A consumer garden brand wants a robotic lawn mower, made for it under contract. Its buyers own larger gardens with trees and house walls. They don't want to mow, trim edges afterwards or bury a boundary wire. The mower works alone several times a week, through rain and summer sun, and is hosed clean. Children and pets may come near it.

The owner must be able to start, stop and set it without a phone, stop it with one slap of the hand, carry it alone by one handle, and change blades without tools. A screwdriver may be needed for the battery.

It drives nose first into the brand's existing dock. Two contacts there, 200 mm apart and 168 mm above the ground, touch the nose and charge at 3 A.

This is a premium product, but cost still counts in every part. The maker is a contract manufacturer of garden power tools. Its mould tools may have straight slides but no folding cores, and final assembly is by hand with power screwdrivers.

| Need | Target or limit |
|---|---|
| Volume | 60,000 a year |
| Length x width x height | at most 750 x 500 x 310 mm |
| Mass | at most 18 kg |
| Cutting width | at least 190 mm |
| Cutting height, set by the mower | from 35 mm or lower to 60 mm or higher |
| Uncut strip inside one flank | at most 60 mm |
| Slope | at least 45% |
| Top speed | at least 0.7 m/s |
| Supply and mean draw | 18 V, 77 W |
| Running time | 1.15 h |
| Dust and water | IP56 |
| Safety | IEC 60335-2-107; blades stop within 2 s of a stop, lift or tilt |

**Design reasoning**

**1. What the slope and a jolt ask for**

I plan for 16.3 kg, or 160 N. On 45% the slope pulls back 66 N, and I allow 17 N for rolling in grass. Two wheels of 104 mm radius then need 83 / 2 × 0.104 = 4.3 N m each. For strength, one wheel takes three times the whole weight, 480 N.

**2. Two driven wheels behind, two casters ahead**

Four driven wheels would grip better. But two more stators and magnet rings weigh 3.0 kg before their hubs and tyres, which breaks the 18 kg limit even with the casters gone. So the rear wheels drive and steer, and casters 406 mm ahead carry the nose. Twenty lugs, 10 mm high, give each tyre its grip. Each caster can drop 18 mm into a hollow, and a magnet on its stem shows when it hangs.

**3. The motor goes inside the wheel**

A geared motor could be lighter, but its gearbox wears, needs its own seals and takes room beside the cutter. A direct-drive hub motor gives 5 N m rated and 12 N m peak, and turns at up to 73 rpm, which is 0.8 m/s. Two 6002 bearings stand on either side of the tyre's middle. The fixed stainless axle is hollow for the motor cable, and two die-cast halves clamp its flats. In the jolt the tyre's middle lies 46 mm outside the clamp: 480 × 46 / 222 mm³ = 100 MPa in the axle, where 303 stainless yields at 190 MPa or more. The hold of the clamp's inserts in the plastic floor is not yet calculated, and must be before release.

**4. The disc swings out to the edge**

- A centred disc that reaches within 60 mm of the flank needs a radius of 162 mm, not 110. It cuts half as wide again, at about half as much power again, and the battery has no such reserve.
- A disc fixed off-centre keeps its blades near one flank all the time and leaves about 165 mm uncut on the other.
- A cross slide needs a long slot in the housing. A swing needs only a round hole, which a lip seal closes.

So a 130 mm arm swings 30°, which moves the disc 65 mm. Blade tips at 109.6 mm then pass 47 mm inside the left flank. The guard clears the casters' sweep by about 30 mm in both positions, and by about 25 mm midway between them.

About 1.5 kg at the spindle needs 1.5 × 9.81 × 0.41 × 0.13 = 0.8 N m on the slope. The worm gearmotor and a 3:1 gear pair give 4 N m rated at the arm, and the worm holds the angle.

**5. Height goes through the same hole**

The arm's 17 mm column also slides through the seal, so lift and swing share one opening. A carriage on two 8 mm rods carries the column and the swing motor. The moving group is estimated at 2 kg, or 20 N, and the overhang adds roughly 16 N of friction. The lift drive gives 80 N. Its M8 screw has a lead angle of about 3°, so it holds without a brake. The range is 30 to 70 mm.

**6. Light blades behind a comb**

A rigid bar puts its whole energy into a root or a foot. Three hinged blades of under 3 g each fold back. The 80 W motor turns them directly at 2,200 rpm. Each blade hangs on a pin in a keyhole: spin drives the pin into the narrow end, and a spring leaf holds it at rest. A finger lifts the leaf to change the blade.

A die-cast shield surrounds the disc. Its 64 teeth reach 10 mm below the cutting plane, with gaps of about 7 to 9 mm.

**7. A lift from behind needs its own sensor**

Raising the drive wheels 100 mm leans the mower only atan(100 / 406) = 14°, and both casters stay on the ground. Neither the caster switches nor a 35° tilt limit would trip. So a sprung bar lies under the whole grip of the handle. It opens a magnetic switch at a few newtons, long before the roughly 95 N that lifts the rear. The switch brakes blades and wheels through logic, without software. The red stop bar behind the hatch acts through the same logic.

**8. A bumper with nothing to jam**

Guides would bind when a corner is hit. The bumper hangs on four posts, and two springs seat V-shaped windows on the front pair. It gives 7 mm back and 4 mm sideways at 11 to 21 N. It is a sensor, not a shock absorber.

**9. Eyes below the roof line**

Satellite positioning alone fails beside walls and under trees. A 3D lidar and a nose camera find the way. A mast would give a clear view all round, but the lidar would then be the highest point and meet every low branch. So it is sunk in the bonnet, lower than the hatch, and leans 20° forward. Looking back, it sees over the hatch only above about 14°.

**10. One sealed box under a shell that may leak**

Sealing the painted shell would mean sealing every opening in it. Instead a tub and lid enclose the main board, the computer and the lift and swing drives, with one flat seam: a 3.5 mm sponge cord squeezed to 2.3 mm. The panel's leads rise through a window in the lid, and a second sponge ring closes the gap between lid and console round it. The control console drains. Slit grommets let cables pass with their plugs on. Nose cables lie between two sponge strips, and the blade motor's cable hangs in a loop for lift and swing. How warm the closed box gets in summer sun, with the computer's 8 W inside, must be measured; its heat sink may need a path to the outside.

**Making, at 60,000 a year**

- Outer skins: moulded ASA, for the sun; bezel and hatch in PC.
- Tub and lid: moulded PC-ABS, 3 to 3.5 mm walls, with draft.
- Handle, grip bar, disc: PA6-GF30. Carriage: PBT-GF30, which keeps its bores true in damp.
- Hubs, covers, clamps, arm, shield: die-cast A380; only hubs and covers are turned, on their faces and seats.
- Blades stamped, hardened and ground; gears sintered; column and axles turned.
- Bought: motors, bearings, seals, lidar, camera, computer, and an 18 V, 90 Wh pack.

**Assembly**

1. Fit inserts, bushes, rods and seals to the tub.
2. Fit the lift drive and carriage; bring the cutter in from below.
3. Clamp on the wheels; fit the casters.
4. Fit boards, camera pod, dock contacts and cables; close the lid; mount the lidar.
5. Fit tail cover and handle, then the shell with its console.
6. Fit bumper, disc and battery.

For service, four screws free the battery. Six free the shell, once the taped ring round the lidar is off; the lidar leans, so the ring can't be lifted straight up with the shell. The panel's leads have slack, so they unplug with the shell raised.

**Check against the brief**

| Target | Verdict |
|---|---|
| Size | met: about 663 x 444 x 273 mm |
| Mass | met so far: 16.3 kg; the drive wheels' brakes, dropping mounts and lift switches, and any larger cells or stronger caster towers, must share the 1.7 kg still free |
| Cutting width | met: 219 mm |
| Cutting height | met: 30 to 70 mm |
| Edge strip | met: 47 mm, left side |
| Slope | torque met at 16.3 kg, 4.3 of 5 N m; at 18 kg it would be 4.3 × 18 / 16.3 = 4.7 N m, so the rolling drag must be measured; grip on wet grass to be tested; standing still on the slope not met until the drive wheels have brakes |
| Speed | met: 0.8 m/s |
| 18 V, 77 W, 1.15 h | voltage met; draw and time to be tested: 90 / 77 = 1.17 h leaves almost no reserve, and cells age, so the pack needs larger ones or the mower a lower draw |
| IP56 | to be tested |
| Blade stop, IEC 60335-2-107 | not met for a lift by tail or flank until the drive wheels have lift switches; stopping time to be tested, estimate 0.0008 kg m² × 230 rad/s / 0.35 N m = 0.5 s; the comb is still to be tried with the standard's foot probe |
| Dock | spacing met: the plates reach from 78 to 132 mm each side of centre, the contacts stand at 100 mm; height not shown: the plates' edge is only 1.5 mm high, at 167.5 to 169 mm, so it must be tried on the brand's dock, and made deeper if the contacts miss it |
| Volume | the processes suit it; cavities, cycle times and moulds without folding cores are to be settled with the toolmaker |
| Controls, carrying, blade change | provided: panel and stop bar, one handle, latches worked by a finger; ease of use to be tested |
| Cost | not costed; every part must be priced before release |

**Three trade-offs I don't accept**

- A lift by the tail's lower edge or one flank doesn't move the grip bar. Software catches it from a free-running wheel and the motion sensor; if that fails, only the tilt limit is left, at over 200 mm of lift. So before release, each drive wheel, now clamped fast, must be free to drop a little as it leaves the ground, and trip a switch that stops the blades without software. The mount for this has still to be worked out: it must carry the 480 N jolt and the motor's 12 N m, and yet drop freely. How often a hollow trips it is to be tested.
- A caster that hits a low edge at full speed may damage its mounting. Lidar and camera must slow the mower first, but can miss an edge hidden in grass. So the casters' towers and braces must be shown to take 0.5 × 18 × 0.8² = 5.8 J, at the 18 kg limit, or be strengthened.
- There is no parking brake, only shorted motor windings, and they let a stopped mower creep downhill. Before release, the drive wheels need brakes that hold it on a 45% slope without current, and draw almost none while it mows. At 18 kg the slope pulls back 73 N, so each brake must hold 73 / 2 × 0.104 = 3.8 N m; its type and its place at the wheel have still to be worked out.

The model doesn't have these changes yet: its drive wheels are still clamped fast, without lift switches or brakes.

design.py (build123d, millimetres) builds the pieces and their assembly, and ends with product, the parts list, where each made piece names the folder of its shop programs. Part 1 of 4:

FILE: design.py
"""Z is up, +x is the mower's left, the nose points to -y; the origin lies on the ground under the rear axle."""

import math
from functools import cache

from build123d import *


# ---- Walls and fastenings
THICK, WALL, THIN = 3.5, 3, 2.5
TUB_COVE, LID_COVE, CONSOLE_COVE, COVE = 1.8, 1.5, 1.5, 1.2  # inside radii where walls meet, about half of each wall
RIB_COVE = 0.8  # at the roots of ribs and thin walls
SHUT_LEAN = 4  # of an edge along which a mould's halves shut on each other
PILOT = {2.9: 2.3, 3.5: 2.8, 4.2: 3.3}  # cored holes for thread-forming screws
CLEAR = {2.9: 3.3, 3: 3.4, 3.5: 4, 4: 4.5, 4.2: 4.7, 6: 6.6}
BOSS = {2.9: 6, 3.5: 7, 4.2: 8.4}
MAGNET_POCKET, INSERT_HOLE = 6.1, 5.6  # for 6 mm magnets, and M4 heat-set inserts with a 6.3 mm knurl
PLUG_HOLE, SMALL_PLUG_HOLE = 18, 11  # they pass a Micro-Fit or Mini-Fit plug, and a JST PH plug

# ---- Top shell. Rows: y, height of the crown, shoulder x and z, foot of the flank x and z. Outlines: x, y, corner radius of the left half
SHELL_ROWS = [(-530, 173, 103, 168, 134, 156), (-465, 204, 105, 196, 166, 164), (-400, 229, 108, 218, 190, 167), (-335, 247, 111, 234, 206, 164),
              (-270, 259, 115, 244, 215, 158), (-205, 265, 119, 249, 220, 152), (-140, 267, 123, 251, 221, 146), (-75, 266, 126, 251, 221, 142),
              (-10, 263, 127, 250, 220, 141), (55, 257, 127, 247, 218, 141), (120, 249, 126, 243, 216, 141)]
SHELL_PLAN = [(0, -517, 1200), (113, -512, 48), (181, -412, 180), (208, -290, 900), (220, -140, 2000), (220, 10, 20), (118, 100, 50), (0, 104, 2000)]
LIP_Z, SKIRT_Z = 171, 67
SKIRT = [(-262, LIP_Z, 30), (-150, SKIRT_Z, 16), (-12, SKIRT_Z, 14)]  # y, z, radius, from the side
ARCH_CORNER, ARCH_RISE = (-93, 213), 0.15
OPENING = [(64, -359, 32), (103, -258, 260), (104, -9, 22)]
POD_NOTCH = [(41, -530, 0), (24, -486, 8)]
SHELL_POSTS = [(134, -410, 176), (164, -250, 196), (162, -130, 198)]  # x, y, height of the joint
LIDAR_AT, LIDAR_TILT, LIDAR_DEPTH = (0, -414, 223.5), 20, 36
LIDAR_HOLES, LIDAR_TAPPED = (18, 24), 5  # Livox Mid-360 pattern, 36 x 48
RING_D, RING_SKIRT, RING_Z, RING_FOOT = 66, (49, 52), -1.7, -3.2
RAIN_AT, RAIN_D = (0, 4, 258), 16  # the rain sensor lies flush in the scoop, under open sky

# ---- Hatch, bezel, stop bar and console
CROWN_ROWS = [(-345, 253, 60, 251, 84, 245), (-310, 263, 68, 259, 94, 251), (-275, 267, 76, 262, 101, 252), (-240, 269, 81, 263, 104, 252), (-205, 270, 84, 264, 106, 253),
              (-170, 271, 85, 264, 107, 254), (-135, 271, 85, 264, 107, 254), (-100, 271, 85, 264, 107, 254), (-65, 270, 85, 263, 107, 253), (-30, 269, 85, 262, 107, 252)]
BAR_ROWS = [(-75, 272, 84, 265, 108, 256), (-55, 273, 84, 266, 108, 257), (-35, 273, 84, 266, 108, 257), (-15, 271, 84, 264, 108, 255), (5, 267, 84, 260, 108, 251)]
HATCH_END = -63.5
BEZEL_PLAN = [(64, -332, 42), (100, -250, 200), (102, HATCH_END, 2)]
HATCH_PLAN = [(61, -298, 44), (83, -215, 250), (85, HATCH_END + 10, 2)]
BAR_PLAN = [(100, -62.5, 3), (99, -13, 19)]
BEZEL_Z, BAR_Z, CONSOLE_Z, PANEL_Z = 250, 242, 230, 248
BEZEL_EDGE, BAR_EDGE = 1.8, 2.5
CONSOLE_TOP = CONSOLE_Z + THIN
STRIP_END, COMB_PITCH, COMB_RIBS = -255, 4, 45
HATCH_HINGE, HATCH_LUG, HATCH_SWING, HATCH_REST = (-280, 259.5), 27, 70, (62, -84, 260)
HATCH_RIB, HATCH_HEEL = 35.2, [(-13, -2), (-2, -6)]  # the ribs' front edges, from the hinge, meet the stops
PIN_SEAT, PIN_EYE, HATCH_PIN = 2.92, 3.2, 28  # for 3 mm coiled spring pins; the length of the one that carries the spring
BAR_HINGE, BAR_LUG, BAR_SWING, BAR_NOSE = (-95, 246), 92, 6, -120  # the bar's arms reach forward under the bezel
BAR_SPRINGS, BAR_MAGNETS = (45, -27), (70, -52, 246.3)
CATCH, CATCH_SLOPE, CATCH_HOLD = (-62, 267.5), 58, 1.3  # its face lies along the bar's swing, so the hatch can't push it open
CONSOLE_EARS = [(117, -215), (117, -85)]
CONSOLE_DRAINS, DRAIN_D = [(0, -30), (0, -308), (82, -225), (-82, -225), (86, -72), (-86, -72)], 10
CONSOLE_BUNGS, BUNG_Z = [(0, -90), (-12, -240)], 241  # leads enter the plinth here, clear of standing water
BEZEL_POSTS = [(40, -314), (92, -112)]
PANEL_AT, PANEL_SIZE, PANEL_BOARD_Z = (0, -165), (110, 120), 236
PANEL_SCREWS = [(48, 53), (-48, 53), (48, -53), (-48, -53), (0, 53), (0, 19)]
DIAL_AT, DISPLAY_AT, KEYS_Y, KEYS_X = (0, -5), (0, -41), 36, (-33, -11, 11, 33)  # from the panel's middle
DIAL_SEAL, DIAL_GLAND = (6, 1.5), (8.4, 1.8)  # an O-ring on the shaft, and its seat's bore and depth
SPRING_D, BAR_SPRING, BUMPER_SPRING = 7, (0.5, 20, 30), (0.7, 26, 34)  # wire, fitted and free length
COIL_R, COIL_WIRE, COIL_TURNS, COIL_PITCH, COIL_LEG, COIL_FREE, COIL_X = 3.2, 1.4, 14.25, 1.45, 22, 92, 4  # the hatch's spring
CRADLE_T, CRADLE_W, CRADLE_FOOT, CRADLE_TOP = 2.6, 6.5, 20, 261  # the post behind its coil: wall, width, length of its foot, and top

# ---- Nose
POD_FACE = [(21, 148, 6), (37, 176, 5), (22, 194, 7)]  # x, z, radius
POD_FRONT, POD_BACK, POD_MID, LENS_Z = -523, -507, 176, 168
POD_BEVEL, GLASS_INSET = 2.5, 3.6
POD_SKIRT = [(POD_BACK, LIP_Z - 1), (POD_BACK + 2, POD_MID), (-493, POD_MID), (-487.4, 195)]  # y, z of the hood's lower edge, in the shell's notch
POD_POSTS, POD_LEAN, CAMERA_SCREW = (17.5, -493, 170), 0.6, 11
WINGLET = [(78, -520, 2), (123, -512, 9), (132, -488, 3), (116, -469, 4), (82, -486, 4)]
WINGLET_SCREWS, WINGLET_Z, WINGLET_T = [(93, -494), (113, -479)], 167.5, 1.5
BAND_PLAN = [(0, -535, 1000), (137, -523, 82), (201, -415, 190), (210, -290, 1200), (212, -150, 1)]
DECK_PLAN = [(0, -505, 800), (108, -500, 48), (168, -405, 190), (187, -295, 600), (192, -150, 1)]
BAND_Z, BAND_TOP, BAND_T, BAND_LEAN, BUMPER_Z, DECK_Z = 78, 119, 2.8, 5, 66, 149.5
CHEEK = [(-338, BAND_TOP, 25), (-256, 156, 3), (-189, 90, 3), (-222, BAND_Z, 6)]  # y, z, radius
GUARD_LIP = [(-378, BUMPER_Z, 10), (-357, 57, 10), (-243, 57, 8)]  # on the left, where the disc swings out
BUMPER_ROOM = [(114, -463, 20), (148, -400, 30), (148, -305, 8), (184, -295, 8), (184, -140, 1)]
BUMPER_POSTS, POST_D, BUMPER_WASHER = [(78, -478), (163, -335)], 7.5, (4.3, 20, 1.25)
BUMPER_TRAVEL, BUMPER_FLOAT, BUMPER_SKEW = 7, 4, 2.5  # back (it stops 1 ahead of the camera pod), to each side, and forward at the rear as it turns
BUMPER_SPRINGS, BUMPER_MAGNETS = (48, -497, 145), (160, -365, 158.5)

# ---- Tail. Rows: x, and the distance from the rear axle at each angle behind the vertical
TAIL_ANGLES = (-50, -25, 0, 20, 37, 54, 72, 90)
TAIL_ROWS = [(0, (175, 172, 170, 174, 174, 155, 136, 131)), (50, (175, 172, 170, 174, 174, 154, 135, 131)), (95, (170, 168, 166, 171, 171, 152, 134, 130)),
             (125, (150, 149, 148, 156, 161, 147, 132, 128)), (144, (125, 125, 126, 132, 139, 136, 128, 125)), (168, (116, 116, 117, 118, 120, 121, 120, 119)),
             (200, (115, 115, 115, 115, 115, 115, 115, 115)), (232, (114, 114, 114, 114, 114, 114, 114, 114))]
TAIL_PLAN = [(146, -62, 4), (152, -41, 8), (197, -39, 14), (197, 150, 1)]
TAIL_Z, ARCH_R, DOOR_NOTCH = 72, 109, (69.5, 124, 8)  # the notch's half width at its top, its top and its radius
FENDER_SCREW = (125.5, -42, 214.5)
TAIL_MOUTH = [(147, -35, 0), (154, -19, 30), (151, 10, 80), (138, 38, 0)]  # blunts the fenders' edges under the shell
RECESS, RECESS_Z = [(102, 48, 10), (106, 150, 1)], 178
LAMP = [(118, 166, 2), (172, 158, 3), (178, 168, 2), (118, 178, 2)]  # x, z, radius
HANDLE_W, HANDLE_TOP, HANDLE_FACE = 196, 238, [(121.5, RECESS_Z), (120.8, 188), (99.5, 238)]  # its face is the ribbed panel under the spoiler: y, z
HANDLE_RIBS, HANDLE_RIB_PITCH = 37, 5
GRIP_W, GRIP_Y, GRIP_Z, HANDLE_TOE, HANDLE_SCREWS = 120, 82, 213, 52, [(80, 62), (80, 114)]
GRIP_BAR_W, GRIP_HINGE, GRIP_SWING, GRIP_EYE = 115, (57, 208), 7.5, (7.6, 51.5, 59.5)  # the grip bar; its eyes' diameter, and their inner and outer x
GRIP_LIPS, GRIP_SPRING_Y = [(79, 224), (104, GRIP_Z)], 88.5  # y, z of its front and rear lip
GRIP_LEG, GRIP_LEG_D, GRIP_SLOT = (-50, 94), 10.6, (13, 19)  # its leg carries a magnet through the tail cover to the lid
TAIL_LEDS = [(124, 82), (-124, 82)]

TUB_PLAN = [(104, -506, 46), (176, -405, 180), (193, -320, 20), (177, -290, 20), (177, -118, 14), (153, -104, 10), (153, 122, 50)]
BOX_PLAN = [(136, -372, 28), (136, 106, 28)]
BAY_PLAN = [(-104, -282, 30), (110, -282, 30), (110, -178, 30), (-104, -178, 30)]
HOOD_PLAN = [(120, -294, 24), (120, 42, 24)]
HOOD_WINDOW, HOOD_SEAL, HOOD_STRIP = (96, 44, 6, 0, -204), [(76, -264, 16), (76, -68, 16)], (8, 10)  # the way to the panel, and the sponge strip round it
FLOOR_Z, APRON_Z, RIM_Z, LID_Z, BAY_Z, HOOD_Z = 117, 152, 166, 168.3, 180, 223
FLOOR_TOP, APRON_TOP, LID_TOP = FLOOR_Z + THICK, APRON_Z + THICK, LID_Z + WALL
CORD_D, CORD_INSET = 3.5, 1.4
LID_SCREWS = [(55, -380), (144, -340), (144, -225), (144, -110), (144, -10), (144, 72), (55, 114)]
BATTERY, BATTERY_Z, DOOR_Y = (100, 92, 42), 95, 122
DOOR_SCREWS, PACK_LENGTH, SOCKET_SCREW = (62, 16), 86, 24
PACK_KEY, PACK_WELLS = (30, 3, 4), (32, 22, 26, 15)  # the key's x, width and height; the finger wells' x, width, height and depth
BAY_END = DOOR_Y - BATTERY[1] - 3.1
BOARD_AT, BOARD_SIZE, BOARD_SCREWS = (0, 55, 134), (220, 84), [(-104, -36), (104, -36), (-104, 36), (104, 36), (0, 36), (0, -12)]
COMPUTER_AT, COMPUTER_SCREWS = (40, -326, 128), (46, 27)
SPEAKER_AT, VENT_AT = (-90, -110), (95, -100)
BRACKET_Z, BRACKET_T, BRACKET_SCREWS = 167, 3, [(31, -478), (45, -468)]
BRACKET_FRONT, BRACKET_FOOT, BRACKET_SEAT = -485, 104, (60, 62)
WHEEL_GROMMET, BAY_GROMMET, BATTERY_LEAD = (72, 0), (-50, -197), (0, 0)
NOSE_NOTCH, NOSE_SEAL_Y, NOSE_SEAL_Z = (77.4, 3.8), BOX_PLAN[0][1] + CORD_INSET, APRON_TOP + 5  # a notch in the box's front wall
NOSE_SEAL, NOSE_SQUEEZE = (78, 3.6, 6.4), 0.5  # each of the two sponge strips in it as moulded, and what it gives where they meet
NOSE_CABLES = {"right bump": (-33, 2), "right lift": (-28.5, 2), "right charge": (-23.5, 2.5), "lidar": (-14, 5), "camera": (8, 3), "left charge": (23.5, 2.5), "left lift": (28.5, 2), "left bump": (33, 2)}  # x, diameter

# ---- Drive wheels. A wheel's own z runs outward from the hub's open face
WHEEL_R, TREAD_R, RIM_R, LUGS, HUB_X = 104, 94, 85, 20, 163
TYRE_Z, FACE_Z, TYRE_STRETCH, LUG_CHAMFER, SPOKES = (-5, 39), (41, 46), 1.8, 9, 5
RIM_EDGE, RIM_FOOT = RIM_R + 2.5, 0.5  # the tyre is shut in between the rim's flange and the hub cover, which has the same radius
AXLE_D, AXLE_SEAT, AXLE_BORE, AXLE_FLATS, AXLE_Z = 15, 18, 7.5, 12, (-70, 34)
AXLE_NECK, NECK_END, AXLE_COLLAR = 14, -13, 20
HUB_BEARING, HUB_BEARINGS_Z = (15, 32, 9), (-2, 25)  # 6002
HUB_SEAL, HUB_BORE, HUB_DEPTH, HUB_FLANGE, HUB_BOLTS, COVER_T = (15, 26, 7), 132, 38, (81.5, 5), 77, 3.5
STACK_Z, ORING = (7, 29), (139, 2)
CLAMP_X, CLAMP_SIZE, CLAMP_SCREWS, CLAMP_RIB = 117, (34, 42), (9, 13), 9.2  # its screws are tightened to 1.2 N m

# ---- Casters
CASTER_AT, CASTER_R, CASTER_W, TRAIL, CASTER_DROP = (92, -428), 38, 28, 22, 18
TOWER_Z, STEM_D, PIN_D, FORK_Z, FORK_GAP = (100, 160), 12, 6, 81, 32
CASTER_BUSH = (14, 20, 10)  # outside, flange, length
STEM_PLAY = 0.2  # off the stem's shank, so that it falls freely through bushes that their seats have closed
BRACE_X, BRACE_Z, BRACE_END = CASTER_AT[0] - 5, 104, -330  # a tower's brace stands beside the core of the lift switch's post; its lower edge, and its end under the floor

# ---- Cutter. Its own z runs up from the cutting plane
CUT, CUT_RANGE, CUT_R = 50, (30, 70), 110
COLUMN_Y, ARM, SWING = -105, 130, 30
DISC_R, PIVOT_R, BLADE, BLADE_REACH, BLADE_SLOT, HOLDER_D = 98, 85, (35, 18, 0.6), 24.6, (8, 6), 8
GUARD_R, GUARD_TEETH, GUARD_TOOTH, GUARD_Z = CUT_R + 4, 64, (7, 4), (5, -10)  # a tooth's depth and width; its root and tip
DISC_SCREWS, SHIELD_SCREWS, MOTOR_SCREWS, SHIELD_Z, ARM_Z, BELL_TOP = 16, 39, 19, 26, (29, 45), 85
BLADE_MOTOR = (56, 50)
COLUMN_D, COLUMN_BEARING, CARRIAGE_Z, GEAR_Z, COLUMN_TOP = 17, (15, 28, 7), (99, 133), (137, 143), 147  # 6902
COLUMN_SEAL = (COLUMN_D, 28, 7)
COLUMN_GUIDE = COLUMN_D + 0.2  # the floor's bore keeps the column in the middle of its seal; it runs in silicone grease
RODS, ROD_D, SCREW_Y, SCREW_D, SCREW_PITCH, NUT_SCREWS = (42, -122), 8, -147, 8, 1.25, 11.5
MODULE, PINION_TEETH, GEAR_TEETH, SECTOR, SWING_STOP = 1, 20, 60, (39, 111), (25, 8)  # the sector's edges in degrees; its stops' distance and diameter
PINION_Y = COLUMN_Y + MODULE * (PINION_TEETH + GEAR_TEETH) / 2
GEARMOTOR_HOLES = [(x, y) for x in (-9, 24) for y in (-9, 9)]  # JGY-370 pattern, 33 x 18
LIFT_MOTOR_Z, PLATE_T, PLATE_SCREWS = 146, 2, [(x, y) for x in (-12, 12) for y in (-20.5, 20.5)]
SCREW_HUB, SCREW_SOCKET, SET_SCREW_Z, NUT_FLANGE, NUT_BODY = 13, 9.5, 7.5, (30, 3), (13, 11)
LEAD_SCREW_Z = (3, 14.5, 16, 71)  # foot, top of the coupling, start and end of the thread, from the motor's face
HALL_REACH = 15
LIFT_HALLS = [(side * CASTER_AT[0], CASTER_AT[1] + HALL_REACH, TOWER_Z[1] + CASTER_DROP + 8.5, -90) for side in (1, -1)]  # screw x, y, z, heading
BUMP_HALLS = [(side * BUMPER_MAGNETS[0], BUMPER_MAGNETS[1] - HALL_REACH, BUMPER_MAGNETS[2] + 1.5, 90) for side in (1, -1)]
HOME_HALL = (-45, -95, 153, 0)
STOP_HALLS = [(side * (BAR_MAGNETS[0] - HALL_REACH), BAR_MAGNETS[1], 237.5, 90 - side * 90) for side in (1, -1)]
GRIP_HALL, GRIP_MAGNET_Z = (GRIP_LEG[0] + HALL_REACH, GRIP_LEG[1], LID_Z - 5, 180), LID_TOP + 0.2  # this switch hangs under the lid, inside the seal


# ======== Sketches and drafted bodies

def tan(degrees):
    return math.tan(math.radians(degrees))


def polar(r, degrees):
    return r * math.cos(math.radians(degrees)), r * math.sin(math.radians(degrees))


def around(r, count, first=0):
    return [polar(r, first + 360 * k / count) for k in range(count)]


def both(half):
    """A left half and its mirror image, as one outline."""
    return [*half, *((-x, *rest) for x, *rest in reversed(half) if x)]


def pairs(places):
    """Each place on the left, and its twin on the right."""
    return [(side * x, *rest) for x, *rest in places for side in (1, -1)]


def four(dx, dy, x=0, y=0):
    return [(x + i * dx, y + j * dy) for i in (1, -1) for j in (1, -1)]


def blunt(plan, depth):
    """A plan whose corners keep a radius of 2 when it is moved inward by depth."""
    return [(x, y, max(r, depth + 2)) for x, y, r in plan]


def rect(x0, x1, y0, y1, r=0):
    return [(x0, y0, r), (x1, y0, r), (x1, y1, r), (x0, y1, r)]


def centred(w, h, r=0, x=0, y=0):
    return rect(x - w / 2, x + w / 2, y - h / 2, y + h / 2, r)


def outline(corners, inset=0, level=0, plane=Plane.XY):
    """A closed wire through corners (u, v, radius), moved inward by inset."""
    points = [Vector(c[0], c[1], level) for c in corners]
    sense = math.copysign(1, sum(a.cross(b).Z for a, b in zip(points, points[1:] + points[:1])))
    arcs = []
    for k, (point, corner) in enumerate(zip(points, corners)):
        a, b = (point - points[k - 1]).normalized(), (points[(k + 1) % len(points)] - point).normalized()
        turn = math.atan2(a.cross(b).Z, a.dot(b))
        point += Vector(-a.Y - b.Y, a.X + b.X) * (sense * inset / (1 + a.dot(b)))
        r = max(corner[2] - inset * sense * math.copysign(1, turn), 0.25) if len(corner) > 2 and corner[2] else 0
        reach = r * math.tan(abs(turn) / 2)
        arcs.append([point - a * reach, point + (b - a).normalized() * r * (1 / math.cos(turn / 2) - 1), point + b * reach] if r else [point])
    edges = []
    for arc, after in zip(arcs, arcs[1:] + arcs[:1]):
        arc, start = [plane.from_local_coords(p) for p in arc], plane.from_local_coords(after[0])
        edges += [Edge.make_three_point_arc(*arc), Edge.make_line(arc[2], start)] if len(arc) > 1 else [Edge.make_line(arc[0], start)]
    return Wire(edges)


def sketch(corners, level=0, plane=Plane.XY, inset=0):
    return Face(outline(corners, inset, level, plane))


def section(corners):
    """Half a section (radius, z), to be revolved about z."""
    return sketch(corners, plane=Plane.XZ)


def pad(corners, z0, z1, draft=1, inset=0, plane=Plane.XY):
    """An outline carried from z0 to z1, narrowing by its draft."""
    if not draft:
        return Solid.extrude(sketch(corners, z0, plane, inset), plane.z_dir * (z1 - z0))
    return Solid.make_loft([outline(corners, inset, z0, plane), outline(corners, inset + abs(z1 - z0) * tan(draft), z1, plane)], ruled=True)


def across(corners, reach=300, inset=0):
    """A side outline (y, z) carried right across the mower."""
    return pad(corners, -reach, reach, 0, inset, Plane.YZ)


def peg(x, y, d, z0, z1, draft=0, plane=Plane.XY):
    """A round post or hole, d across at z0."""
    foot = Plane(plane.from_local_coords((x, y, z0)), z_dir=plane.z_dir * math.copysign(1, z1 - z0))
    return Solid.make_cone(d / 2, d / 2 - abs(z1 - z0) * tan(draft), abs(z1 - z0), foot) if draft else Solid.make_cylinder(d / 2, abs(z1 - z0), foot)


def boss(x, y, size, root, top):
    """A screw boss with its nominal diameter at the top."""
    return peg(x, y, BOSS[size] + 2 * abs(top - root) * tan(0.6), root, top, 0.6)


def pilot(x, y, size, mouth, end):
    """The cored hole for a thread-forming screw."""
    return peg(x, y, PILOT[size] + 0.1, mouth, end, 0.6)


def turned(corners):
    return Solid.revolve(section(corners), 360, Axis.Z)


def flatted(d, flat, z0, z1, x=0, y=0):
    """A shaft or its hole with one flat, on the +x side."""
    return peg(x, y, d, z0, z1).cut(pad(rect(x + flat, x + d, y - d, y + d), min(z0, z1) - 1, max(z0, z1) + 1, 0))


def keyed(d, flat, mouth, end, x=0, y=0, grip=7):
    """A moulded hole with one flat: a drafted lead-in, and a straight seat at its end."""
    seat = end + math.copysign(grip, mouth - end)
    return flatted(d, flat, seat, end, x, y).fuse(common(peg(x, y, d, seat, mouth, -0.7), pad(rect(x - d, x + flat, y - d, y + d), seat, mouth, -0.7)))


def eased(body, radius, way=1):
    """The body with the edges of its top face rounded, or with way -1 those of its bottom."""
    solid = body.solids()[0]
    return solid.fillet(radius, max(solid.faces(), key=lambda face: way * face.center().Z).edges())


def creases(body, inside=True):
    """The sharp edges of a body: its inside corners, or its outside ones."""
    sides, found = {}, ShapeList()
    for face in body.faces():
        for edge in face.edges():
            sides.setdefault(edge, []).append((face.normal_at(edge @ 0.5), edge % 0.5))
    for edge, ((one, way), *others) in sides.items():
        if others and one.get_angle(others[0][0]) > 30 and (one.cross(others[0][0]).dot(way) < 0) == inside:
            found.append(edge)
    return found


def coved(room, radius, *mouths):
    """A pocket's room with its corners rounded, but for those round its mouths, which lie at these heights."""
    solid = room.solids()[0]
    return solid.fillet(radius, [edge for edge in creases(solid, False) if all(abs((edge @ 0.5).Z - z) > 0.01 for z in mouths)])


def common(a, b):
    return Compound(a.intersect(b).solids())


def rounded(points):
    """The points on the smooth curve that a control polygon steers."""
    return [(a + b * 4 + c) / 6 for a, b, c in zip(points, points[1:], points[2:])]


def lofted(net, depth, axis, close):
    """A solid lofted through a net of points, depth below its surface. The rows stand square to axis; close gives the corners that shut each of them."""
    wires = []
    for i, row in enumerate(net):
        before, after, points = net[max(i - 1, 0)], net[min(i + 1, len(net) - 1)], []
        for j, point in enumerate(row):
            along = (row[min(j + 1, len(row) - 1)] - point) + (point - row[max(j - 1, 0)])
            normal = (after[j] - before[j]).cross(along).normalized()
            if i in (0, len(net) - 1):
                normal -= axis * normal.dot(axis)
                normal /= normal.dot(normal)
            points.append(point + normal * depth)
        corners = [points[-1], *close(points), points[0]]
        wires.append(Wire([Edge.make_spline(points, parameters=list(range(len(points)))), *(Edge.make_line(a, b) for a, b in zip(corners, corners[1:]))]))
    return Solid.make_loft(wires)


def crowned(rows, depth, base):
    """A body with a shallow crown, a rounded shoulder and a bulging flank on each side."""
    net = []
    for y, top, sx, sz, fx, fz in rows:
        flank, out = Vector(fx - sx, 0, fz - sz), Vector(sz - fz, 0, fx - sx)
        crown = [Vector(f * sx, y, top - (top - sz) * f * f) for f in (-0.3, 0, 0.3, 0.58, 0.82)]
        half = rounded(crown + [Vector(sx, y, sz) + flank * f + out * 0.44 * f * (1 - f) for f in (0, 0.25, 0.5, 0.75, 1, 1.2, 1.4)])
        net.append([Vector(-p.X, y, p.Z) for p in half[:0:-1]] + half)
    return lofted(net, depth, Vector(0, 1, 0), lambda row: [Vector(p.X, p.Y, base) for p in (row[-1], row[0])])


# ======== Top shell

LIDAR_PLACE = Pos(LIDAR_AT) * Rot(LIDAR_TILT, 0, 0)


def arch_z(y):
    """The height of the shell's edge over the rear wheels."""
    return ARCH_CORNER[1] + (y - ARCH_CORNER[0]) * ARCH_RISE


@cache
def shell_body(depth):
    """The shell as a solid, depth below its paint."""
    foot = SKIRT_Z - 10 - depth
    return common(crowned(SHELL_ROWS, depth, 30), pad(both(SHELL_PLAN), foot, 280, 1, depth - (LIP_Z - foot) * tan(1)))


def shell_side():
    """What the shell keeps, seen from the side: lip, skirt and wheel arch."""
    return across([(-560, LIP_Z), *SKIRT, (*ARCH_CORNER, 6), (140, arch_z(140)), (140, 300), (-560, 300)])


def shell_windows():
    """The openings for console and camera pod, and the seats of lidar ring and rain sensor."""
    seat = [(0, -9), (24.5, -9), (28, RING_Z), (RING_D / 2 + 0.1, RING_Z), (RING_D / 2 + 2.9, 5), (0, 5)]
    well = [(0, -5), (SMALL_PLUG_HOLE / 2 + 0.1, -5), (SMALL_PLUG_HOLE / 2, 0), (RAIN_D / 2 + 0.1, 0), (RAIN_D / 2 + 0.3, 5), (0, 5)]
    return [pad(both(OPENING), 275, 225, 1, -0.5), pad(both(POD_NOTCH), 210, LIP_Z - 1, 1), LIDAR_PLACE * turned(seat), Pos(RAIN_AT) * turned(well)]


def scoop(depth):
    """The finger scoop behind the stop bar."""
    floor = [(y, *(z - depth + (y - 18) * 0.17 if k in (0, 2, 4) else z for k, z in enumerate(row))) for y, *row in SHELL_ROWS[6:]]
    return pad(both([(113, -40, 5), (106, 30, 30)]), 270, 240, 25, -depth).cut(crowned(floor, 0, 30))


def make_top_shell():
    posts = [(x, y, z, 4.2) for x, y, z in pairs(SHELL_POSTS)] + [(x, y, CONSOLE_TOP, 3.5) for x, y in pairs(CONSOLE_EARS)]
    room = shell_body(THICK).cut(scoop(THICK), *(boss(x, y, size, z + 45, z) for x, y, z, size in posts))
    with BuildPart() as shell:
        add(common(shell_body(0), shell_side()))
        add([room, scoop(0)], mode=Mode.SUBTRACT)
        add(shell_windows(), mode=Mode.SUBTRACT)
        for x, y, z, size in posts:
            roof = min(p.Z for p, _ in shell_body(THICK).find_intersection_points(Axis((x + math.copysign(2, x), y, z), (0, 0, 1))) if p.Z > z)
            add(pilot(x, y, size, z, roof - 0.3), mode=Mode.SUBTRACT)
    return shell.part


def make_lidar_ring():
    r = RING_D / 2
    with BuildPart() as ring:
        revolve(section([*((d / 2, RING_FOOT) for d in RING_SKIRT), (26.3, 2), (30.6, 0.3), (30.7, RING_Z), (r, RING_Z), (r - 0.1, 1.7, 0.6), (25.9, 4.4, 0.6), (24.8, 3.6)]), Axis.Z)
    return ring.part


# ======== Bezel, hatch, light strip, stop bar and console

@cache
def crown(depth):
    return crowned(CROWN_ROWS, depth, 225)


@cache
def bezel_body(depth, draft=2):
    return common(crown(depth), pad(both(blunt(BEZEL_PLAN, depth)), BEZEL_Z - depth, 280, draft, depth))


def bezel_hollow():
    return eased(bezel_body(THIN, SHUT_LEAN), COVE)


def hatch_gap():
    (x, y, r), *sides = HATCH_PLAN
    return pad(both([(x, y, r - 9.5), *sides]), 280, 240, 1, -0.8)


def make_bezel():
    posts = pairs(BEZEL_POSTS)
    with BuildPart() as bezel:
        add(eased(bezel_body(0), BEZEL_EDGE))
        add([bezel_hollow(), hatch_gap()], mode=Mode.SUBTRACT)
        add([common(boss(x, y, 3.5, 275, CONSOLE_TOP), crown(1)) for x, y in posts])
        add([pilot(x, y, 3.5, CONSOLE_TOP, 258.5) for x, y in posts], mode=Mode.SUBTRACT)
    return bezel.part


def hatch_edge():
    return common(pad(both(HATCH_PLAN), 255, 280, 1, 0.4), pad(rect(-120, 120, -340, HATCH_END), 255, 280, 1))


def catch_z(y):
    """The height of the catch's face on the stop bar."""
    return CATCH[1] - (y - CATCH[0]) * tan(CATCH_SLOPE)


def tongue():
    """The hatch's latch from the side: a ramp that pushes the bar aside on closing, its tip, and the face that lies under the catch."""
    tip, root, play = CATCH[0] + CATCH_HOLD, HATCH_END + 0.2, 0.4
    return [(root - 2.6, 261.4), (root + 0.4, 261.4), (tip, catch_z(tip) - play - 0.8), (tip, catch_z(tip) - play), (root, catch_z(root) - play), (root - 2.8, catch_z(root) - play)]


def make_hatch():
    y, z = HATCH_HINGE
    lug = [(y - 5, z + 4.5), (y - 3.6, z - 3.6, 3.4), (y + 3.6, z - 3.6, 3.4), (y + 12, z + 5.5)]
    rib = [(y + u, z + v) for u, v in [(HATCH_HEEL[0][0], 12), *HATCH_HEEL, (6, -6), (75, 7), (75, 12)]]
    with BuildPart() as hatch:
        add(common(crown(0), hatch_edge()))
        add(crown(THIN), mode=Mode.SUBTRACT)
        add([common(common(across(rib), pad(centred(2.6, 120, 0, x, y + 30), z - 7, z + 13, -0.6)), crown(1)) for x in (HATCH_RIB, -HATCH_RIB)])
        fillet(creases(hatch.part).sort_by(SortBy.LENGTH)[-4:], RIB_COVE)
        add([pad(lug, x - 1.5, x + 1.5, 0, plane=Plane.YZ) for x in (HATCH_LUG, -HATCH_LUG)])
        add(pad(centred(2, 10, 0, COIL_X + COIL_TURNS * COIL_PITCH, y + COIL_LEG - 2), z + 7, z + COIL_R + COIL_WIRE / 2))  # the spring bears here
        add([pad(centred(2, 10, 0, rx, ry), rz + 5.3, rz) for rx, ry, rz in pairs([HATCH_REST])])
        add(across(tongue(), 12))
        add(peg(y, z, PIN_EYE, -40, 40, plane=Plane.YZ), mode=Mode.SUBTRACT)
    return hatch.part


def make_light_strip():
    with BuildPart() as strip:
        add(pad(both(BEZEL_PLAN), BEZEL_Z - 0.1, CONSOLE_TOP, 6, 1))
        add([pad(both(BEZEL_PLAN), BEZEL_Z + 1, CONSOLE_Z, 6, 1 + THIN), pad(rect(-120, 120, STRIP_END, 0), BEZEL_Z + 1, CONSOLE_Z)], mode=Mode.SUBTRACT)
    return strip.part


@cache
def bar_body(depth):
    return common(crowned(BAR_ROWS, depth, 225), pad(both(blunt(BAR_PLAN, depth)), BAR_Z - depth, 280, 1, depth))


def bar_notch():
    """The catch: the hatch's tongue lies under the sloping top of this notch."""
    front, back = CATCH[0] - 2, CATCH[0] + 5
    side = [(front - (catch_z(front) - BAR_Z) * tan(SHUT_LEAN), BAR_Z - 1), (back, BAR_Z - 1), (back, catch_z(back)), (front, catch_z(front))]
    return common(across(side), pad(centred(30, 20, 0, 0, CATCH[0]), BAR_Z - 1, 275, SHUT_LEAN))


def make_stop_bar():
    seat, magnets, root, (hy, hz) = CONSOLE_TOP + BAR_SPRING[1], pairs([BAR_MAGNETS]), BAR_PLAN[0][1] + 4.5, BAR_HINGE
    arm = across([(BAR_NOSE, BAR_Z), (root, BAR_Z), (root, BEZEL_Z - 0.7), (hy - 3, BEZEL_Z - 0.7), (BAR_NOSE + 0.2, hz)])
    with BuildPart() as bar:
        add(eased(bar_body(0), BAR_EDGE))
        add([eased(bar_body(THIN), COVE), bar_notch()], mode=Mode.SUBTRACT)
        add([peg(x, y, 11.4, 269.5, seat - 3, 1) for x, y in pairs([BAR_SPRINGS])] + [common(peg(x, y, 10.2, 274, z, 1), bar_body(1)) for x, y, z in magnets])
        add([common(arm, pad(rect(side * (BAR_LUG + 4.9), side * (BAR_LUG + 7.6), BAR_NOSE - 1, root), BAR_Z, BEZEL_Z)) for side in (1, -1)])
        add([peg(x, y, d, seat - 3, top, 1) for x, y in pairs([BAR_SPRINGS]) for d, top in ((SPRING_D + 0.7, seat), (5.4, 268))], mode=Mode.SUBTRACT)
        add([peg(x, y, d, z, top, draft) for x, y, z in magnets for d, top, draft in ((MAGNET_POCKET, z + 3, 0), (5, 264, 1))] + [peg(*BAR_HINGE, PIN_EYE, -110, 110, plane=Plane.YZ)], mode=Mode.SUBTRACT)
    return bar.part


def comb():
    """The ribbed apron ahead of the light strip."""
    fins = [pad(rect(x - 0.9, x + 0.9, -365, -240), CONSOLE_TOP - 1, BEZEL_Z, 0.8) for x in ((k - COMB_RIBS // 2) * COMB_PITCH for k in range(COMB_RIBS))]
    zone = pad(both(OPENING), CONSOLE_Z, BEZEL_Z + 1, 1, 1.3).cut(pad(both(BEZEL_PLAN), BEZEL_Z + 2, CONSOLE_Z - 1, 6, 0.4))
    return common(Compound(fins), zone)


def spring_cradle():
    """An angle post at the free end of the hatch's pin: its back takes the spring's thrust off the pin, and its cheek keeps the coil on."""
    (y, _), x, root = HATCH_HINGE, COIL_X - 2, CONSOLE_Z + 1
    face = y + COIL_R + COIL_WIRE / 2 - 0.25
    side = across([(face - 2, root), (y + CRADLE_FOOT, root), (face + CRADLE_T + 1, CRADLE_TOP), (face - 1.6, CRADLE_TOP)])
    return [common(side, pad(centred(CRADLE_T, 3 * CRADLE_FOOT, 0, x, y), root, CRADLE_TOP + 1, 0.6)), pad(rect(x, x + CRADLE_W, face, face + CRADLE_T), root, CRADLE_TOP, 0.6)]


def make_console():
    (px, py), (w, h), (hy, hz), (by, bz) = PANEL_AT, PANEL_SIZE, HATCH_HINGE, BAR_HINGE
    plinth, board_top, screws = centred(w + 12, h + 12, 8, px, py), PANEL_BOARD_Z + 1.6, [(px + x, py + y) for x, y in PANEL_SCREWS]
    dial, steps = (px + DIAL_AT[0], py + DIAL_AT[1]), [centred(22, 30, 5, x, y + math.copysign(4, py - y)) for x, y in CONSOLE_BUNGS]
    pressed = lambda y: bz - (bz - BAR_Z) * math.cos(math.radians(BAR_SWING)) - (y - by) * math.sin(math.radians(BAR_SWING))  # the bar's lower edge
    lug = lambda y, z, back: [(y - 5.5, CONSOLE_Z + 1), (y + back, CONSOLE_Z + 1), (y + 3.1, z + 3.1, 3), (y - 3.1, z + 3.1, 3)]
    with BuildPart() as console:
        add(pad(both(OPENING), CONSOLE_Z, BEZEL_Z, 1, 0.5))
        add(pad(both(OPENING), BEZEL_Z + 1, CONSOLE_TOP, 1, 2.3), mode=Mode.SUBTRACT)
        add([eased(pad(plinth, CONSOLE_TOP - 1, PANEL_Z, 2), COVE + THIN)] + [pad(step, CONSOLE_TOP - 1, BUNG_Z, 2) for step in steps])
        fillet(creases(console.part), CONSOLE_COVE)
        add(comb())
        add(across([(-370, 236.5), (-200, 252), (-200, 260), (-370, 260)]), mode=Mode.SUBTRACT)
        add([pad(centred(26, 16, 7, x - math.copysign(5, x), y), CONSOLE_Z, CONSOLE_TOP) for x, y in pairs(CONSOLE_EARS)] + [peg(*dial, DIAL_GLAND[0] + 3.6, PANEL_Z - 1, PANEL_Z + 0.7, 2)])
        add([eased(pad(plan, CONSOLE_Z, top - THIN, 2, THIN), COVE) for plan, top in [(plinth, PANEL_Z), *((step, BUNG_Z) for step in steps)]], mode=Mode.SUBTRACT)
        add([boss(x, y, 2.9, PANEL_Z - 1, board_top) for x, y in screws] + [boss(x, y, 2.9, CONSOLE_Z + 1, z) for x, y, z, _ in STOP_HALLS])
        add([common(across(lug(y, z, back)), pad(centred(4.4, 36, 0, side * x, y), CONSOLE_Z, z + 5, 0.6)) for side in (1, -1) for x, y, z, back in ((HATCH_LUG + 4, hy, hz, 14), (BAR_LUG + 2.4, by, bz, 5.5))])
        add([peg(x, y, 4.4, CONSOLE_Z + 1, CONSOLE_TOP + 7, 2) for x, y in pairs([BAR_SPRINGS])] + [pad(centred(7.4, 2.4, 0, side * (BAR_LUG + 6.7), BAR_NOSE + 2), CONSOLE_Z + 1, BAR_Z) for side in (1, -1)])
        add([pad(centred(2.4, 7, 0, x, y - 1), CONSOLE_Z + 1, pressed(y)) for x, y in pairs([(40, BAR_PLAN[0][1] + THIN), (62, BAR_PLAN[1][1])])])
        tip, root = (Vector(hy, hz) + Vector(corner).rotate(Axis.Z, HATCH_SWING) for corner in HATCH_HEEL)
        low, high = tip - (root - tip) * 0.05, tip + (root - tip) * 0.3
        stop = across([(low.X - 0.3, CONSOLE_Z + 1), (high.X + 0.3, CONSOLE_Z + 1), (high.X, high.Y), (low.X, low.Y)])
        gusset = across([(low.X, CONSOLE_Z + 1), (hy + 12, CONSOLE_Z + 1), (high.X, low.Y - 1), (low.X + 0.5, low.Y - 1)])
        add([common(shape, pad(centred(w, 40, 0, side * x, hy), CONSOLE_Z, hz, 0.6)) for side in (1, -1) for shape, x, w in ((stop, HATCH_RIB + 0.5, 9), (gusset, HATCH_RIB + 4.2, 2.4))])
        add([pad(centred(9, 3, 0, x, y), CONSOLE_Z + 1, z - 0.8) for x, y, z in pairs([HATCH_REST])])
        add(pad(centred(8, 2.4, 0, COIL_X, hy - COIL_R - COIL_WIRE / 2 - 1.1), CONSOLE_Z + 1, 241))
        add(spring_cradle())
        add([peg(x, y, CLEAR[3.5], CONSOLE_Z, CONSOLE_TOP) for x, y in pairs(CONSOLE_EARS + BEZEL_POSTS)]
            + [pilot(x, y, 2.9, board_top, PANEL_Z - 1.5) for x, y in screws] + [pilot(x, y, 2.9, z, CONSOLE_Z + 0.9) for x, y, z, _ in STOP_HALLS]
            + [peg(px + x, py + KEYS_Y, 12.6, PANEL_Z - THIN, PANEL_Z) for x in KEYS_X] + [peg(*dial, 7.4, PANEL_Z - THIN, PANEL_Z), peg(*dial, DIAL_GLAND[0], PANEL_Z - DIAL_GLAND[1], PANEL_Z + 1)]
            + [pad(centred(52, 20, 2, px + DISPLAY_AT[0], py + DISPLAY_AT[1]), PANEL_Z - THIN, PANEL_Z, 0)]
            + [peg(x, y, DRAIN_D, CONSOLE_Z, CONSOLE_TOP) for x, y in CONSOLE_DRAINS] + [peg(x, y, SMALL_PLUG_HOLE, BUNG_Z - THIN, BUNG_Z) for x, y in CONSOLE_BUNGS], mode=Mode.SUBTRACT)
        add([peg(hy, hz, PIN_SEAT, -40, 40, plane=Plane.YZ), peg(by, bz, PIN_SEAT, -110, 110, plane=Plane.YZ)], mode=Mode.SUBTRACT)
    return console.part

def make_keypad():
    under = PANEL_Z - THIN - PANEL_BOARD_Z - 1.6
    with BuildPart() as keypad:
        extrude(sketch(centred(88, 20, 5)), under, dir=(0, 0, 1))
        add(pad(centred(88, 20, 5), under, under + 0.9, 20, 0.3).cut(pad(centred(88, 20, 5), under, under + 1, -20, 1.4)))  # this bead seals against the plinth
        add([peg(x, 0, 12, under, under + THIN + 2, 2) for x in KEYS_X])
        add([pad(centred(18, 16, 3, x), 0, under - 1.2) for x in KEYS_X], mode=Mode.SUBTRACT)
        add([peg(x, 0, 4, under - 1.2, 5.25, 2) for x in KEYS_X])
    return keypad.part


def make_dial():
    with BuildPart() as dial:
        revolve(section([(0, 11), (19.4, 11, COVE + 2), (20, 0), (18, 0), (17.6, 9, COVE), (5, 9, COVE), (4.8, 0.5), (0, 0.5)]), Axis.Z)
        add([peg(0, 0, 5.9, 3.5, 0.5, -5), peg(0, 0, 5.9, 3.5, 8.5)], mode=Mode.SUBTRACT)
    return dial.part


# ======== Camera pod and winglets

def pod_mouth():
    """The hexagonal well for the glass, and the holes for the camera."""
    face, back = both(POD_FACE), -POD_BACK + THIN
    return [pad(face, -POD_FRONT + 0.2, -POD_FRONT - POD_BEVEL, 45, GLASS_INSET - POD_BEVEL - 0.3, Plane.XZ), pad(face, -POD_FRONT - POD_BEVEL, back, 1, GLASS_INSET + 0.9, Plane.XZ),
            peg(0, LENS_Z, 14.4, back, -POD_BACK - 1, plane=Plane.XZ), *(peg(x, LENS_Z, 2.9, back, -POD_BACK - 1, plane=Plane.XZ) for x in (CAMERA_SCREW, -CAMERA_SCREW))]


def pod_roof(depth):
    return pad(both(POD_FACE), -POD_FRONT, 480, -4, depth, Plane.XZ)


def pod_rebate():
    """The pod is cut back to lie in the shell's notch."""
    return pad(rect(-60, 60, -515.5, -470), LIP_Z - 1, 215, 0).cut(pad(both(POD_NOTCH), LIP_Z - 2, 210, 1, 1))


def pod_room():
    """The camera's room under the hood; it is open behind and below."""
    behind = pad(rect(-70, 70, POD_BACK, -450), 130, 215, POD_LEAN, (130 - LENS_Z) * tan(POD_LEAN))
    under = across([(POD_BACK - 2, 130), (POD_BACK - 2, POD_SKIRT[0][1]), *POD_SKIRT, (-440, POD_SKIRT[-1][1]), (-440, 130)])
    (x0, y0, _), (x1, y1, _) = POD_NOTCH
    hood = pad(both([(x0, y0), (x1 + 2, y1 - 5), (x1 + 1, y1 + 10)]), LIP_Z - 2, 210, 1, 3.1)
    return common(under.fuse(common(pod_roof(2), hood)), behind).clean()


def make_camera_pod():
    x, y, z = POD_POSTS
    with BuildPart() as pod:
        add(pod_roof(0))
        add([pod_rebate(), pod_room()], mode=Mode.SUBTRACT)
        add([boss(side * x, y, 2.9, 195, z) for side in (1, -1)])
        add([pilot(side * x, y, 2.9, z, 193.5) for side in (1, -1)] + pod_mouth(), mode=Mode.SUBTRACT)
        add([pad(centred(1.5, 9, 0.5, 3.2 * k, -501), 191, 200, 0) for k in range(-4, 5)], mode=Mode.SUBTRACT)
    return pod.part


def make_winglet():
    with BuildPart() as winglet:
        extrude(sketch(WINGLET), WINGLET_T, dir=(0, 0, 1))
        with Locations(*WINGLET_SCREWS):
            Hole(CLEAR[2.9] / 2)
    return winglet.part


# ======== Bumper

def band_body(depth, foot=BUMPER_Z - 6):
    return pad(both(BAND_PLAN), foot, 165, BAND_LEAN, depth + (foot - BAND_Z) * tan(BAND_LEAN))


def band_side(grow=0):
    return across([(-560, BAND_TOP), *CHEEK, (-560, BAND_Z)], inset=-grow)


def make_band():
    (y0, z0, _), (y1, z1, _) = CHEEK[:2]
    slope = Vector(y1 - y0, z1 - z0).normalized()
    down = Vector(slope.Y, -slope.X)
    groove = lambda k: [tuple(Vector(y0, z0) + slope * s + down * (7 + 5.2 * k + t))[:2] for s, t in ((-120, 0), (160, 0), (160, 2.6), (-120, 2.6))]
    ribbed = common(Compound([across(groove(k)) for k in range(15)]), across([(-392, BAND_Z + 3), (-392, 150), (y1 - 3, z1 - 4), (CHEEK[2][0] - 7, CHEEK[2][1] + 1), (CHEEK[3][0], BAND_Z + 3)]))
    with BuildPart() as band:
        add(common(band_body(0), band_side()))
        add(band_body(BAND_T), mode=Mode.SUBTRACT)
        add(ribbed.cut(band_body(0.9)), mode=Mode.SUBTRACT)
    return band.part


def bumper_forms(depth, radius=0):
    """The bumper's wall, and what cuts it off above: the sloping deck, with that radius round its top, and the two cheeks."""
    shoulder = outline(both(blunt(BAND_PLAN, 6)), 1.5 + depth * 1.3, BAND_TOP - 5)
    deck = Solid.make_loft([shoulder, outline(both(blunt(DECK_PLAN, 6)), depth * 1.3, DECK_Z)], ruled=True).cut(pad(rect(-250, 250, -560, 0), DECK_Z - depth, 170, 0))
    (y0, z0, _), (y1, z1, _), (y2, z2, _), _ = CHEEK
    cheek = across([(y0 - 42, z0 - 18), (y1, z1 + 2, 4), (y2 + 44, z2 - 40), (y0 - 42, z2 - 40)], inset=depth)
    ahead = across([(-570, 40), (-570, 170), (y1 - 10, 170), (y1 - 10, 40)])
    nose = common((eased(deck, radius) if radius else deck).fuse(pad(rect(-250, 250, -560, -150), 45, BAND_TOP - 5, 0)), ahead)
    return band_body(BAND_T + 0.05 + depth, GUARD_LIP[1][1] - 6 - depth), nose, cheek


@cache
def bumper_body(depth):
    """The bumper as a solid, depth below its skin."""
    wall, nose, cheek = bumper_forms(depth)
    return common(wall, nose.fuse(cheek).clean())


def bumper_hollow():
    """Its inside, rounded under the deck and where the cheeks' tops meet the wall."""
    wall, nose, cheek = bumper_forms(THIN, COVE)
    cheeks = common(common(wall, cheek), pad(rect(-250, 250, -560, -170), 0, 200, 0)).solids()[0]
    tops = [edge for edge in creases(cheeks, False) if abs((edge @ 0.5).X) > DECK_PLAN[-1][0] and (edge @ 0.5).Z > BAND_TOP - 16]
    return common(wall, nose).fuse(cheeks.fillet(COVE, tops)).clean()


def bumper_side():
    front = [(-185, 84), (-185 + (170 - 84) * tan(SHUT_LEAN), 170), (-570, 170), (-570, BUMPER_Z)]
    return pad([*front, *GUARD_LIP], 0, 300, 0, plane=Plane.YZ).fuse(pad([*front, (-224, BUMPER_Z, 8)], -300, 0, 0, plane=Plane.YZ)).clean()


def bumper_room():
    return pad(both(BUMPER_ROOM), 170, 50, 0.6, -0.5)


def bumper_windows():
    """Nothing guides the bumper, so nothing can jam it. Its springs seat two V-shaped windows on the front posts; a push from any side lifts one or both off their seat."""
    r, (seat, hanger) = POST_D / 2 + 0.01, BUMPER_POSTS
    side, apex, end = BUMPER_FLOAT + r, r * math.sqrt(2), -BUMPER_TRAVEL - r
    shapes = ((seat, both([(0, apex, 3.5), (side, apex - side, 3.5), (side, end, 3.5)])), (hanger, rect(-side, side, end, r + BUMPER_SKEW, 3.5)))
    return [Pos(x, y) * pad(shape, DECK_Z - THIN, DECK_Z, 0) for post, shape in shapes for x, y in pairs([post])]


def make_bumper():
    (sx, sy, sz), magnets, under = BUMPER_SPRINGS, pairs([BUMPER_MAGNETS]), DECK_Z - THIN
    pocket, floor = both([(4, sy, 1), (7 + BUMPER_FLOAT, sy + 12, 4), (7 + BUMPER_FLOAT, sy + BUMPER_SPRING[1] + 4, 1)]), sz - SPRING_D / 2 - 0.6
    with BuildPart() as bumper:
        add(common(bumper_body(0), bumper_side()))
        add([bumper_hollow(), bumper_room()], mode=Mode.SUBTRACT)
        add([Pos(x, 0) * eased(pad(pocket, under + 1, floor - 2, 1, -2.2), RIB_COVE + 2, -1) for x in (sx, -sx)])
        fillet([edge for edge in creases(bumper.part) if abs((edge @ 0.5).Z - under) < 0.01 and abs((edge @ 0.5).X) < 2 * sx], RIB_COVE)
        add([peg(x, y, 10, under + 1, z, 1) for x, y, z in magnets])
        add([Pos(x, 0) * eased(pad(pocket, floor, DECK_Z, -0.6), RIB_COVE, -1) for x in (sx, -sx)] + bumper_windows(), mode=Mode.SUBTRACT)
        add([hole for x, y, z in magnets for hole in (peg(x, y, MAGNET_POCKET, z - 3, z), peg(x, y, 5.6, under, z - 5, 1))], mode=Mode.SUBTRACT)
    return bumper.part


# ======== Tail

@cache
def tail_body(depth):
    rows = []
    for x, radii in TAIL_ROWS:
        arc = [Vector(x, polar(r, 90 - a)[0], WHEEL_R + polar(r, 90 - a)[1]) for r, a in zip(radii, TAIL_ANGLES)]
        rows.append(arc + [Vector(x, radii[-1] + 0.04 * drop, WHEEL_R - drop) for drop in (40, 80)])
    rows = [[Vector(-p.X, p.Y, p.Z) for p in row] for row in rows[:0:-1]] + rows
    rows = [[a * (1 - f) + b * f for a, b in zip(one, two)] for one, two in zip(rows, rows[1:]) for f in (0.25, 0.75)]
    net = [list(row[::-1]) for row in zip(*map(rounded, zip(*rows)))]
    return lofted(net, depth, Vector(1, 0, 0), lambda row: [Vector(row[-1].X, row[-1].Y, 10), Vector(row[0].X, row[0].Y, 10)])


def tail_keep(inset=0):
    return pad(both(TAIL_PLAN), TAIL_Z, 260, 1, inset)


def tail_top():
    return across([(-100, arch_z(-100) - 1), (160, arch_z(160) - 1), (160, 300), (-100, 300)])


def tail_notches():
    """The wheel arches, and the way to the battery door. Their sides lean, for the mould shuts along them."""
    notch = lambda half, top, r: both([(half + (top - 40) * tan(SHUT_LEAN), 40, 0), (half, top, r)])
    arch = notch(ARCH_R * tan(45 - SHUT_LEAN / 2), WHEEL_R + ARCH_R, ARCH_R - 1.5)
    return [*(pad(arch, side * 120, side * 300, 0, plane=Plane.YZ) for side in (1, -1)), pad(notch(*DOOR_NOTCH), -100, -200, 0, plane=Plane.XZ)]


def recess(depth):
    return pad(both(RECESS), 260, RECESS_Z - depth, 2, -depth - 2)


def lamp_window(side, grow=0):
    return pad([(side * x, z, r) for x, z, r in LAMP], -80, -200, 0, -grow, Plane.XZ)


def tail_hollow():
    """Its inside, rounded where the skin meets the fenders' rims and the recess."""
    side = TAIL_PLAN[-1][0] - THIN
    room = common(tail_body(THIN), pad(rect(-side, side, -120, 160), TAIL_Z - 1, 260, 1)).cut(eased(recess(THIN), COVE + THIN, -1), pad(rect(-side, side, -140, 160), HANDLE_TOP + 12, 300, 0)).solids()[0]
    return room.fillet(COVE, [edge for edge in creases(room, False) if (edge @ 0.5).Y > 0 and TAIL_Z < (edge @ 0.5).Z < HANDLE_TOP + 11])


def make_tail_cover():
    tabs = [pad(centred(34, 13, 3, x + math.copysign(11.5, x), y), z + 10, z) for x, y, z in pairs([FENDER_SCREW])]
    with BuildPart() as cover:
        add(common(tail_body(0), tail_keep()))
        add([tail_top(), eased(recess(0), COVE, -1), pad(both(TAIL_MOUTH), FENDER_SCREW[2], 245)], mode=Mode.SUBTRACT)
        add(tail_hollow().cut(*tabs), mode=Mode.SUBTRACT)
        add([peg(x, y, d, z + low, z + high, -1) for x, y, z in pairs([FENDER_SCREW]) for d, low, high in ((CLEAR[3.5], 0, THIN), (8, THIN, 10))], mode=Mode.SUBTRACT)
        add(tail_notches() + [lamp_window(side) for side in (1, -1)], mode=Mode.SUBTRACT)
        add([peg(x, y, CLEAR[4.2], RECESS_Z - THIN, RECESS_Z) for x, y in pairs(HANDLE_SCREWS)], mode=Mode.SUBTRACT)
        add(pad(centred(*GRIP_SLOT, 6, GRIP_LEG[0], GRIP_LEG[1] + 1), RECESS_Z - THIN, RECESS_Z, 0), mode=Mode.SUBTRACT)  # the grip bar's leg swings in it
    return cover.part


def make_left_lamp(side=1):
    with BuildPart() as lens:
        add(common(tail_body(-0.8), lamp_window(side, -0.05)))
        add(tail_body(2), mode=Mode.SUBTRACT)
    return lens.part


def make_right_lamp():
    with BuildPart() as lens:
        add(mirror(make_left_lamp(), Plane.YZ, mode=Mode.PRIVATE))
    return lens.part


def handle_body(depth=0):
    """A wedge that fills the tail's recess, depth below its faces."""
    side = [(HANDLE_TOE, RECESS_Z), *HANDLE_FACE, (GRIP_Y - 2, HANDLE_TOP), (HANDLE_TOE + 6, RECESS_Z + 8), (HANDLE_TOE + 8 * tan(SHUT_LEAN), RECESS_Z + 8)]
    return common(across(side, inset=depth), pad(rect(-HANDLE_W / 2, HANDLE_W / 2, 40, 130), RECESS_Z - 1, HANDLE_TOP + 1, 0.6, depth))


def make_handle():
    """The fingers go in under the panel and close round the grip, which is a trough between two hollow feet."""
    (foot, knee, top), (front, rear), w, grip, lid = HANDLE_FACE, HANDLE_SCREWS, HANDLE_W / 2, GRIP_W / 2, HANDLE_TOP + 1
    web, low, (hy, hz), eye, seat = top[0] - 7.5, RECESS_Z - 1, GRIP_HINGE, GRIP_EYE[0] / 2, GRIP_HINGE[1] + BAR_SPRING[1]
    cell = lambda side, x0, x1, z0, z1: common(across(side), pad(rect(x0, x1, 30, 140), z0, z1, 0.6))
    fingers = [(30, low), (140, low), (140, GRIP_Z), (GRIP_Y + 0.5, GRIP_Z, 7), (GRIP_Y - 0.5, lid), (30, lid)]
    trough = [(GRIP_Y + WALL - 0.5, lid), (GRIP_Y + WALL + 0.4, GRIP_Z + WALL, 4), (web - 0.5, GRIP_Z + WALL), (web, lid)]
    hollow = [(web + 2.2, low), (foot[0] - WALL, low), (knee[0] - WALL, knee[1] - 0.6), (top[0] - 2, top[1] - WALL), (web + 2.9, top[1] - WALL)]
    lug = across([(hy - eye - 0.5, RECESS_Z + 2), (hy + 14, RECESS_Z + 2), (hy + eye, hz + eye, 3.5), (hy - eye, hz + eye, 3.5)])
    xs = [(k - HANDLE_RIBS // 2) * HANDLE_RIB_PITCH for k in range(HANDLE_RIBS)]
    grooves = [pad(rect(x - 1, x + 1, top[0] - 0.3, 130), GRIP_Z + WALL if abs(x) < grip + WALL else knee[1] + WALL, lid, 0) for x in xs]
    with BuildPart() as handle:
        add(handle_body())
        add([coved(cell(fingers, -grip, grip, low, lid), COVE, low, lid), Compound(grooves).cut(handle_body(0.6))], mode=Mode.SUBTRACT)
        add([coved(cell(trough, x + 1, x + grip / 2 - 2, lid, low), COVE, lid) for x in (0.5 - grip, 0.5 - grip / 2, 0.5, 0.5 + grip / 2)] + [coved(cell(hollow, 0.2 - grip, grip - 0.2, low, lid), COVE, low)], mode=Mode.SUBTRACT)
        add([pocket for s in (1, -1) for pocket in (eased(pad(rect(s * (grip + 2), s * (w - 3), HANDLE_TOE + 2.4, web, 2), lid, RECESS_Z + THICK, 0.6), COVE, -1),
                                                     coved(cell(hollow, s * (grip + 2.6), s * (w - 2.6), low, lid), COVE, low))], mode=Mode.SUBTRACT)
        add([common(boss(x, y, 4.2, GRIP_Z + 5, RECESS_Z), across([(40, low), (foot[0] - 1, low), (knee[0] - 1, knee[1]), (top[0] - 1, top[1]), (40, top[1])])) for x, y in pairs([rear])])
        add([peg(x, y, CLEAR[4.2], RECESS_Z, RECESS_Z + THICK) for x, y in pairs([front])] + [pilot(x, y, 4.2, RECESS_Z, RECESS_Z + 17) for x, y in pairs([rear])], mode=Mode.SUBTRACT)
        # The grip bar's lugs, and the seat of its spring
        add([common(lug, pad(rect(s * (grip + 0.2), s * (grip + 3.4), 40, 80), RECESS_Z + 1, hz + eye + 1, 0.6)) for s in (1, -1)])
        add(common(peg(0, GRIP_SPRING_Y, SPRING_D + 6.4, GRIP_Z, seat + THIN, 1), across(trough, inset=-1)))
        add([peg(0, GRIP_SPRING_Y, SPRING_D + 1.4, GRIP_Z, seat, 1), peg(hy, hz, PIN_EYE, -w, w, plane=Plane.YZ)], mode=Mode.SUBTRACT)
    return handle.part


def make_grip_bar():
    """It lies under the whole grip, and its arms reach forward to its hinge, so that the fingers raise it wherever they lift. Its lips lap over the grip, and leave no gap to pinch."""
    (hy, hz), (d, inner, outer), ((front, high), (rear, low)), half = GRIP_HINGE, GRIP_EYE, GRIP_LIPS, GRIP_BAR_W / 2
    arm = across([(hy, hz - d / 2 + 0.3), (front + THIN, hz - WALL + 0.3), (front + THIN - 0.5, hz + 9), (hy, hz + d / 2 - 0.3)])
    plate = rect(-half, half, front, rear)
    with BuildPart() as bar:
        add([eased(pad(plate, hz, hz - WALL), WALL - 0.2, -1), pad(rect(-half, half, front, front + THIN), hz, high), pad(rect(-half, half, rear - THIN, rear), hz, low)])
        fillet(creases(bar.part), COVE)
        for side in (1, -1):
            strip = rect(side * (half - WALL), side * half, hy - d, rear)
            add([common(arm, pad(strip, hz, high).fuse(pad(strip, hz, hz - d))), peg(hy, hz, d, side * inner, side * outer, plane=Plane.YZ)])
        add([peg(*GRIP_LEG, GRIP_LEG_D, hz - 1, LID_TOP, 0.6), peg(0, GRIP_SPRING_Y, 4.4, hz - 1, hz + 4, 2)])
        add([peg(*GRIP_LEG, MAGNET_POCKET, LID_TOP, GRIP_MAGNET_Z + 3), peg(*GRIP_LEG, 5.4, GRIP_MAGNET_Z + 3, hz - WALL, 0.6), peg(hy, hz, PIN_SEAT, -GRIP_W, GRIP_W, plane=Plane.YZ)], mode=Mode.SUBTRACT)
    return bar.part



def towers():
    """Hollow posts, through which a driver reaches screws from below: x, y, top, bore, screw."""
    return [(x, y, z, 9.4, 4.2) for x, y, z in pairs(SHELL_POSTS)] + [(x, y, z, 6.6, 2.9) for x, y, z in pairs([POD_POSTS])]


def battery_tunnel(grow, draft):
    """The battery's bay, which opens to the rear."""
    w, _, h = BATTERY
    return pad(centred(w + 2.6 + 2 * grow, h + 2 + 2 * grow, 3 + grow, 0, BATTERY_Z), -DOOR_Y, -BAY_END + grow, draft, plane=Plane.XZ)


def rounded_end(tunnel):
    """A tunnel from the rear, with a radius round its blind end."""
    return tunnel.fillet(COVE, tunnel.faces().sort_by(Axis.Y)[0].edges())
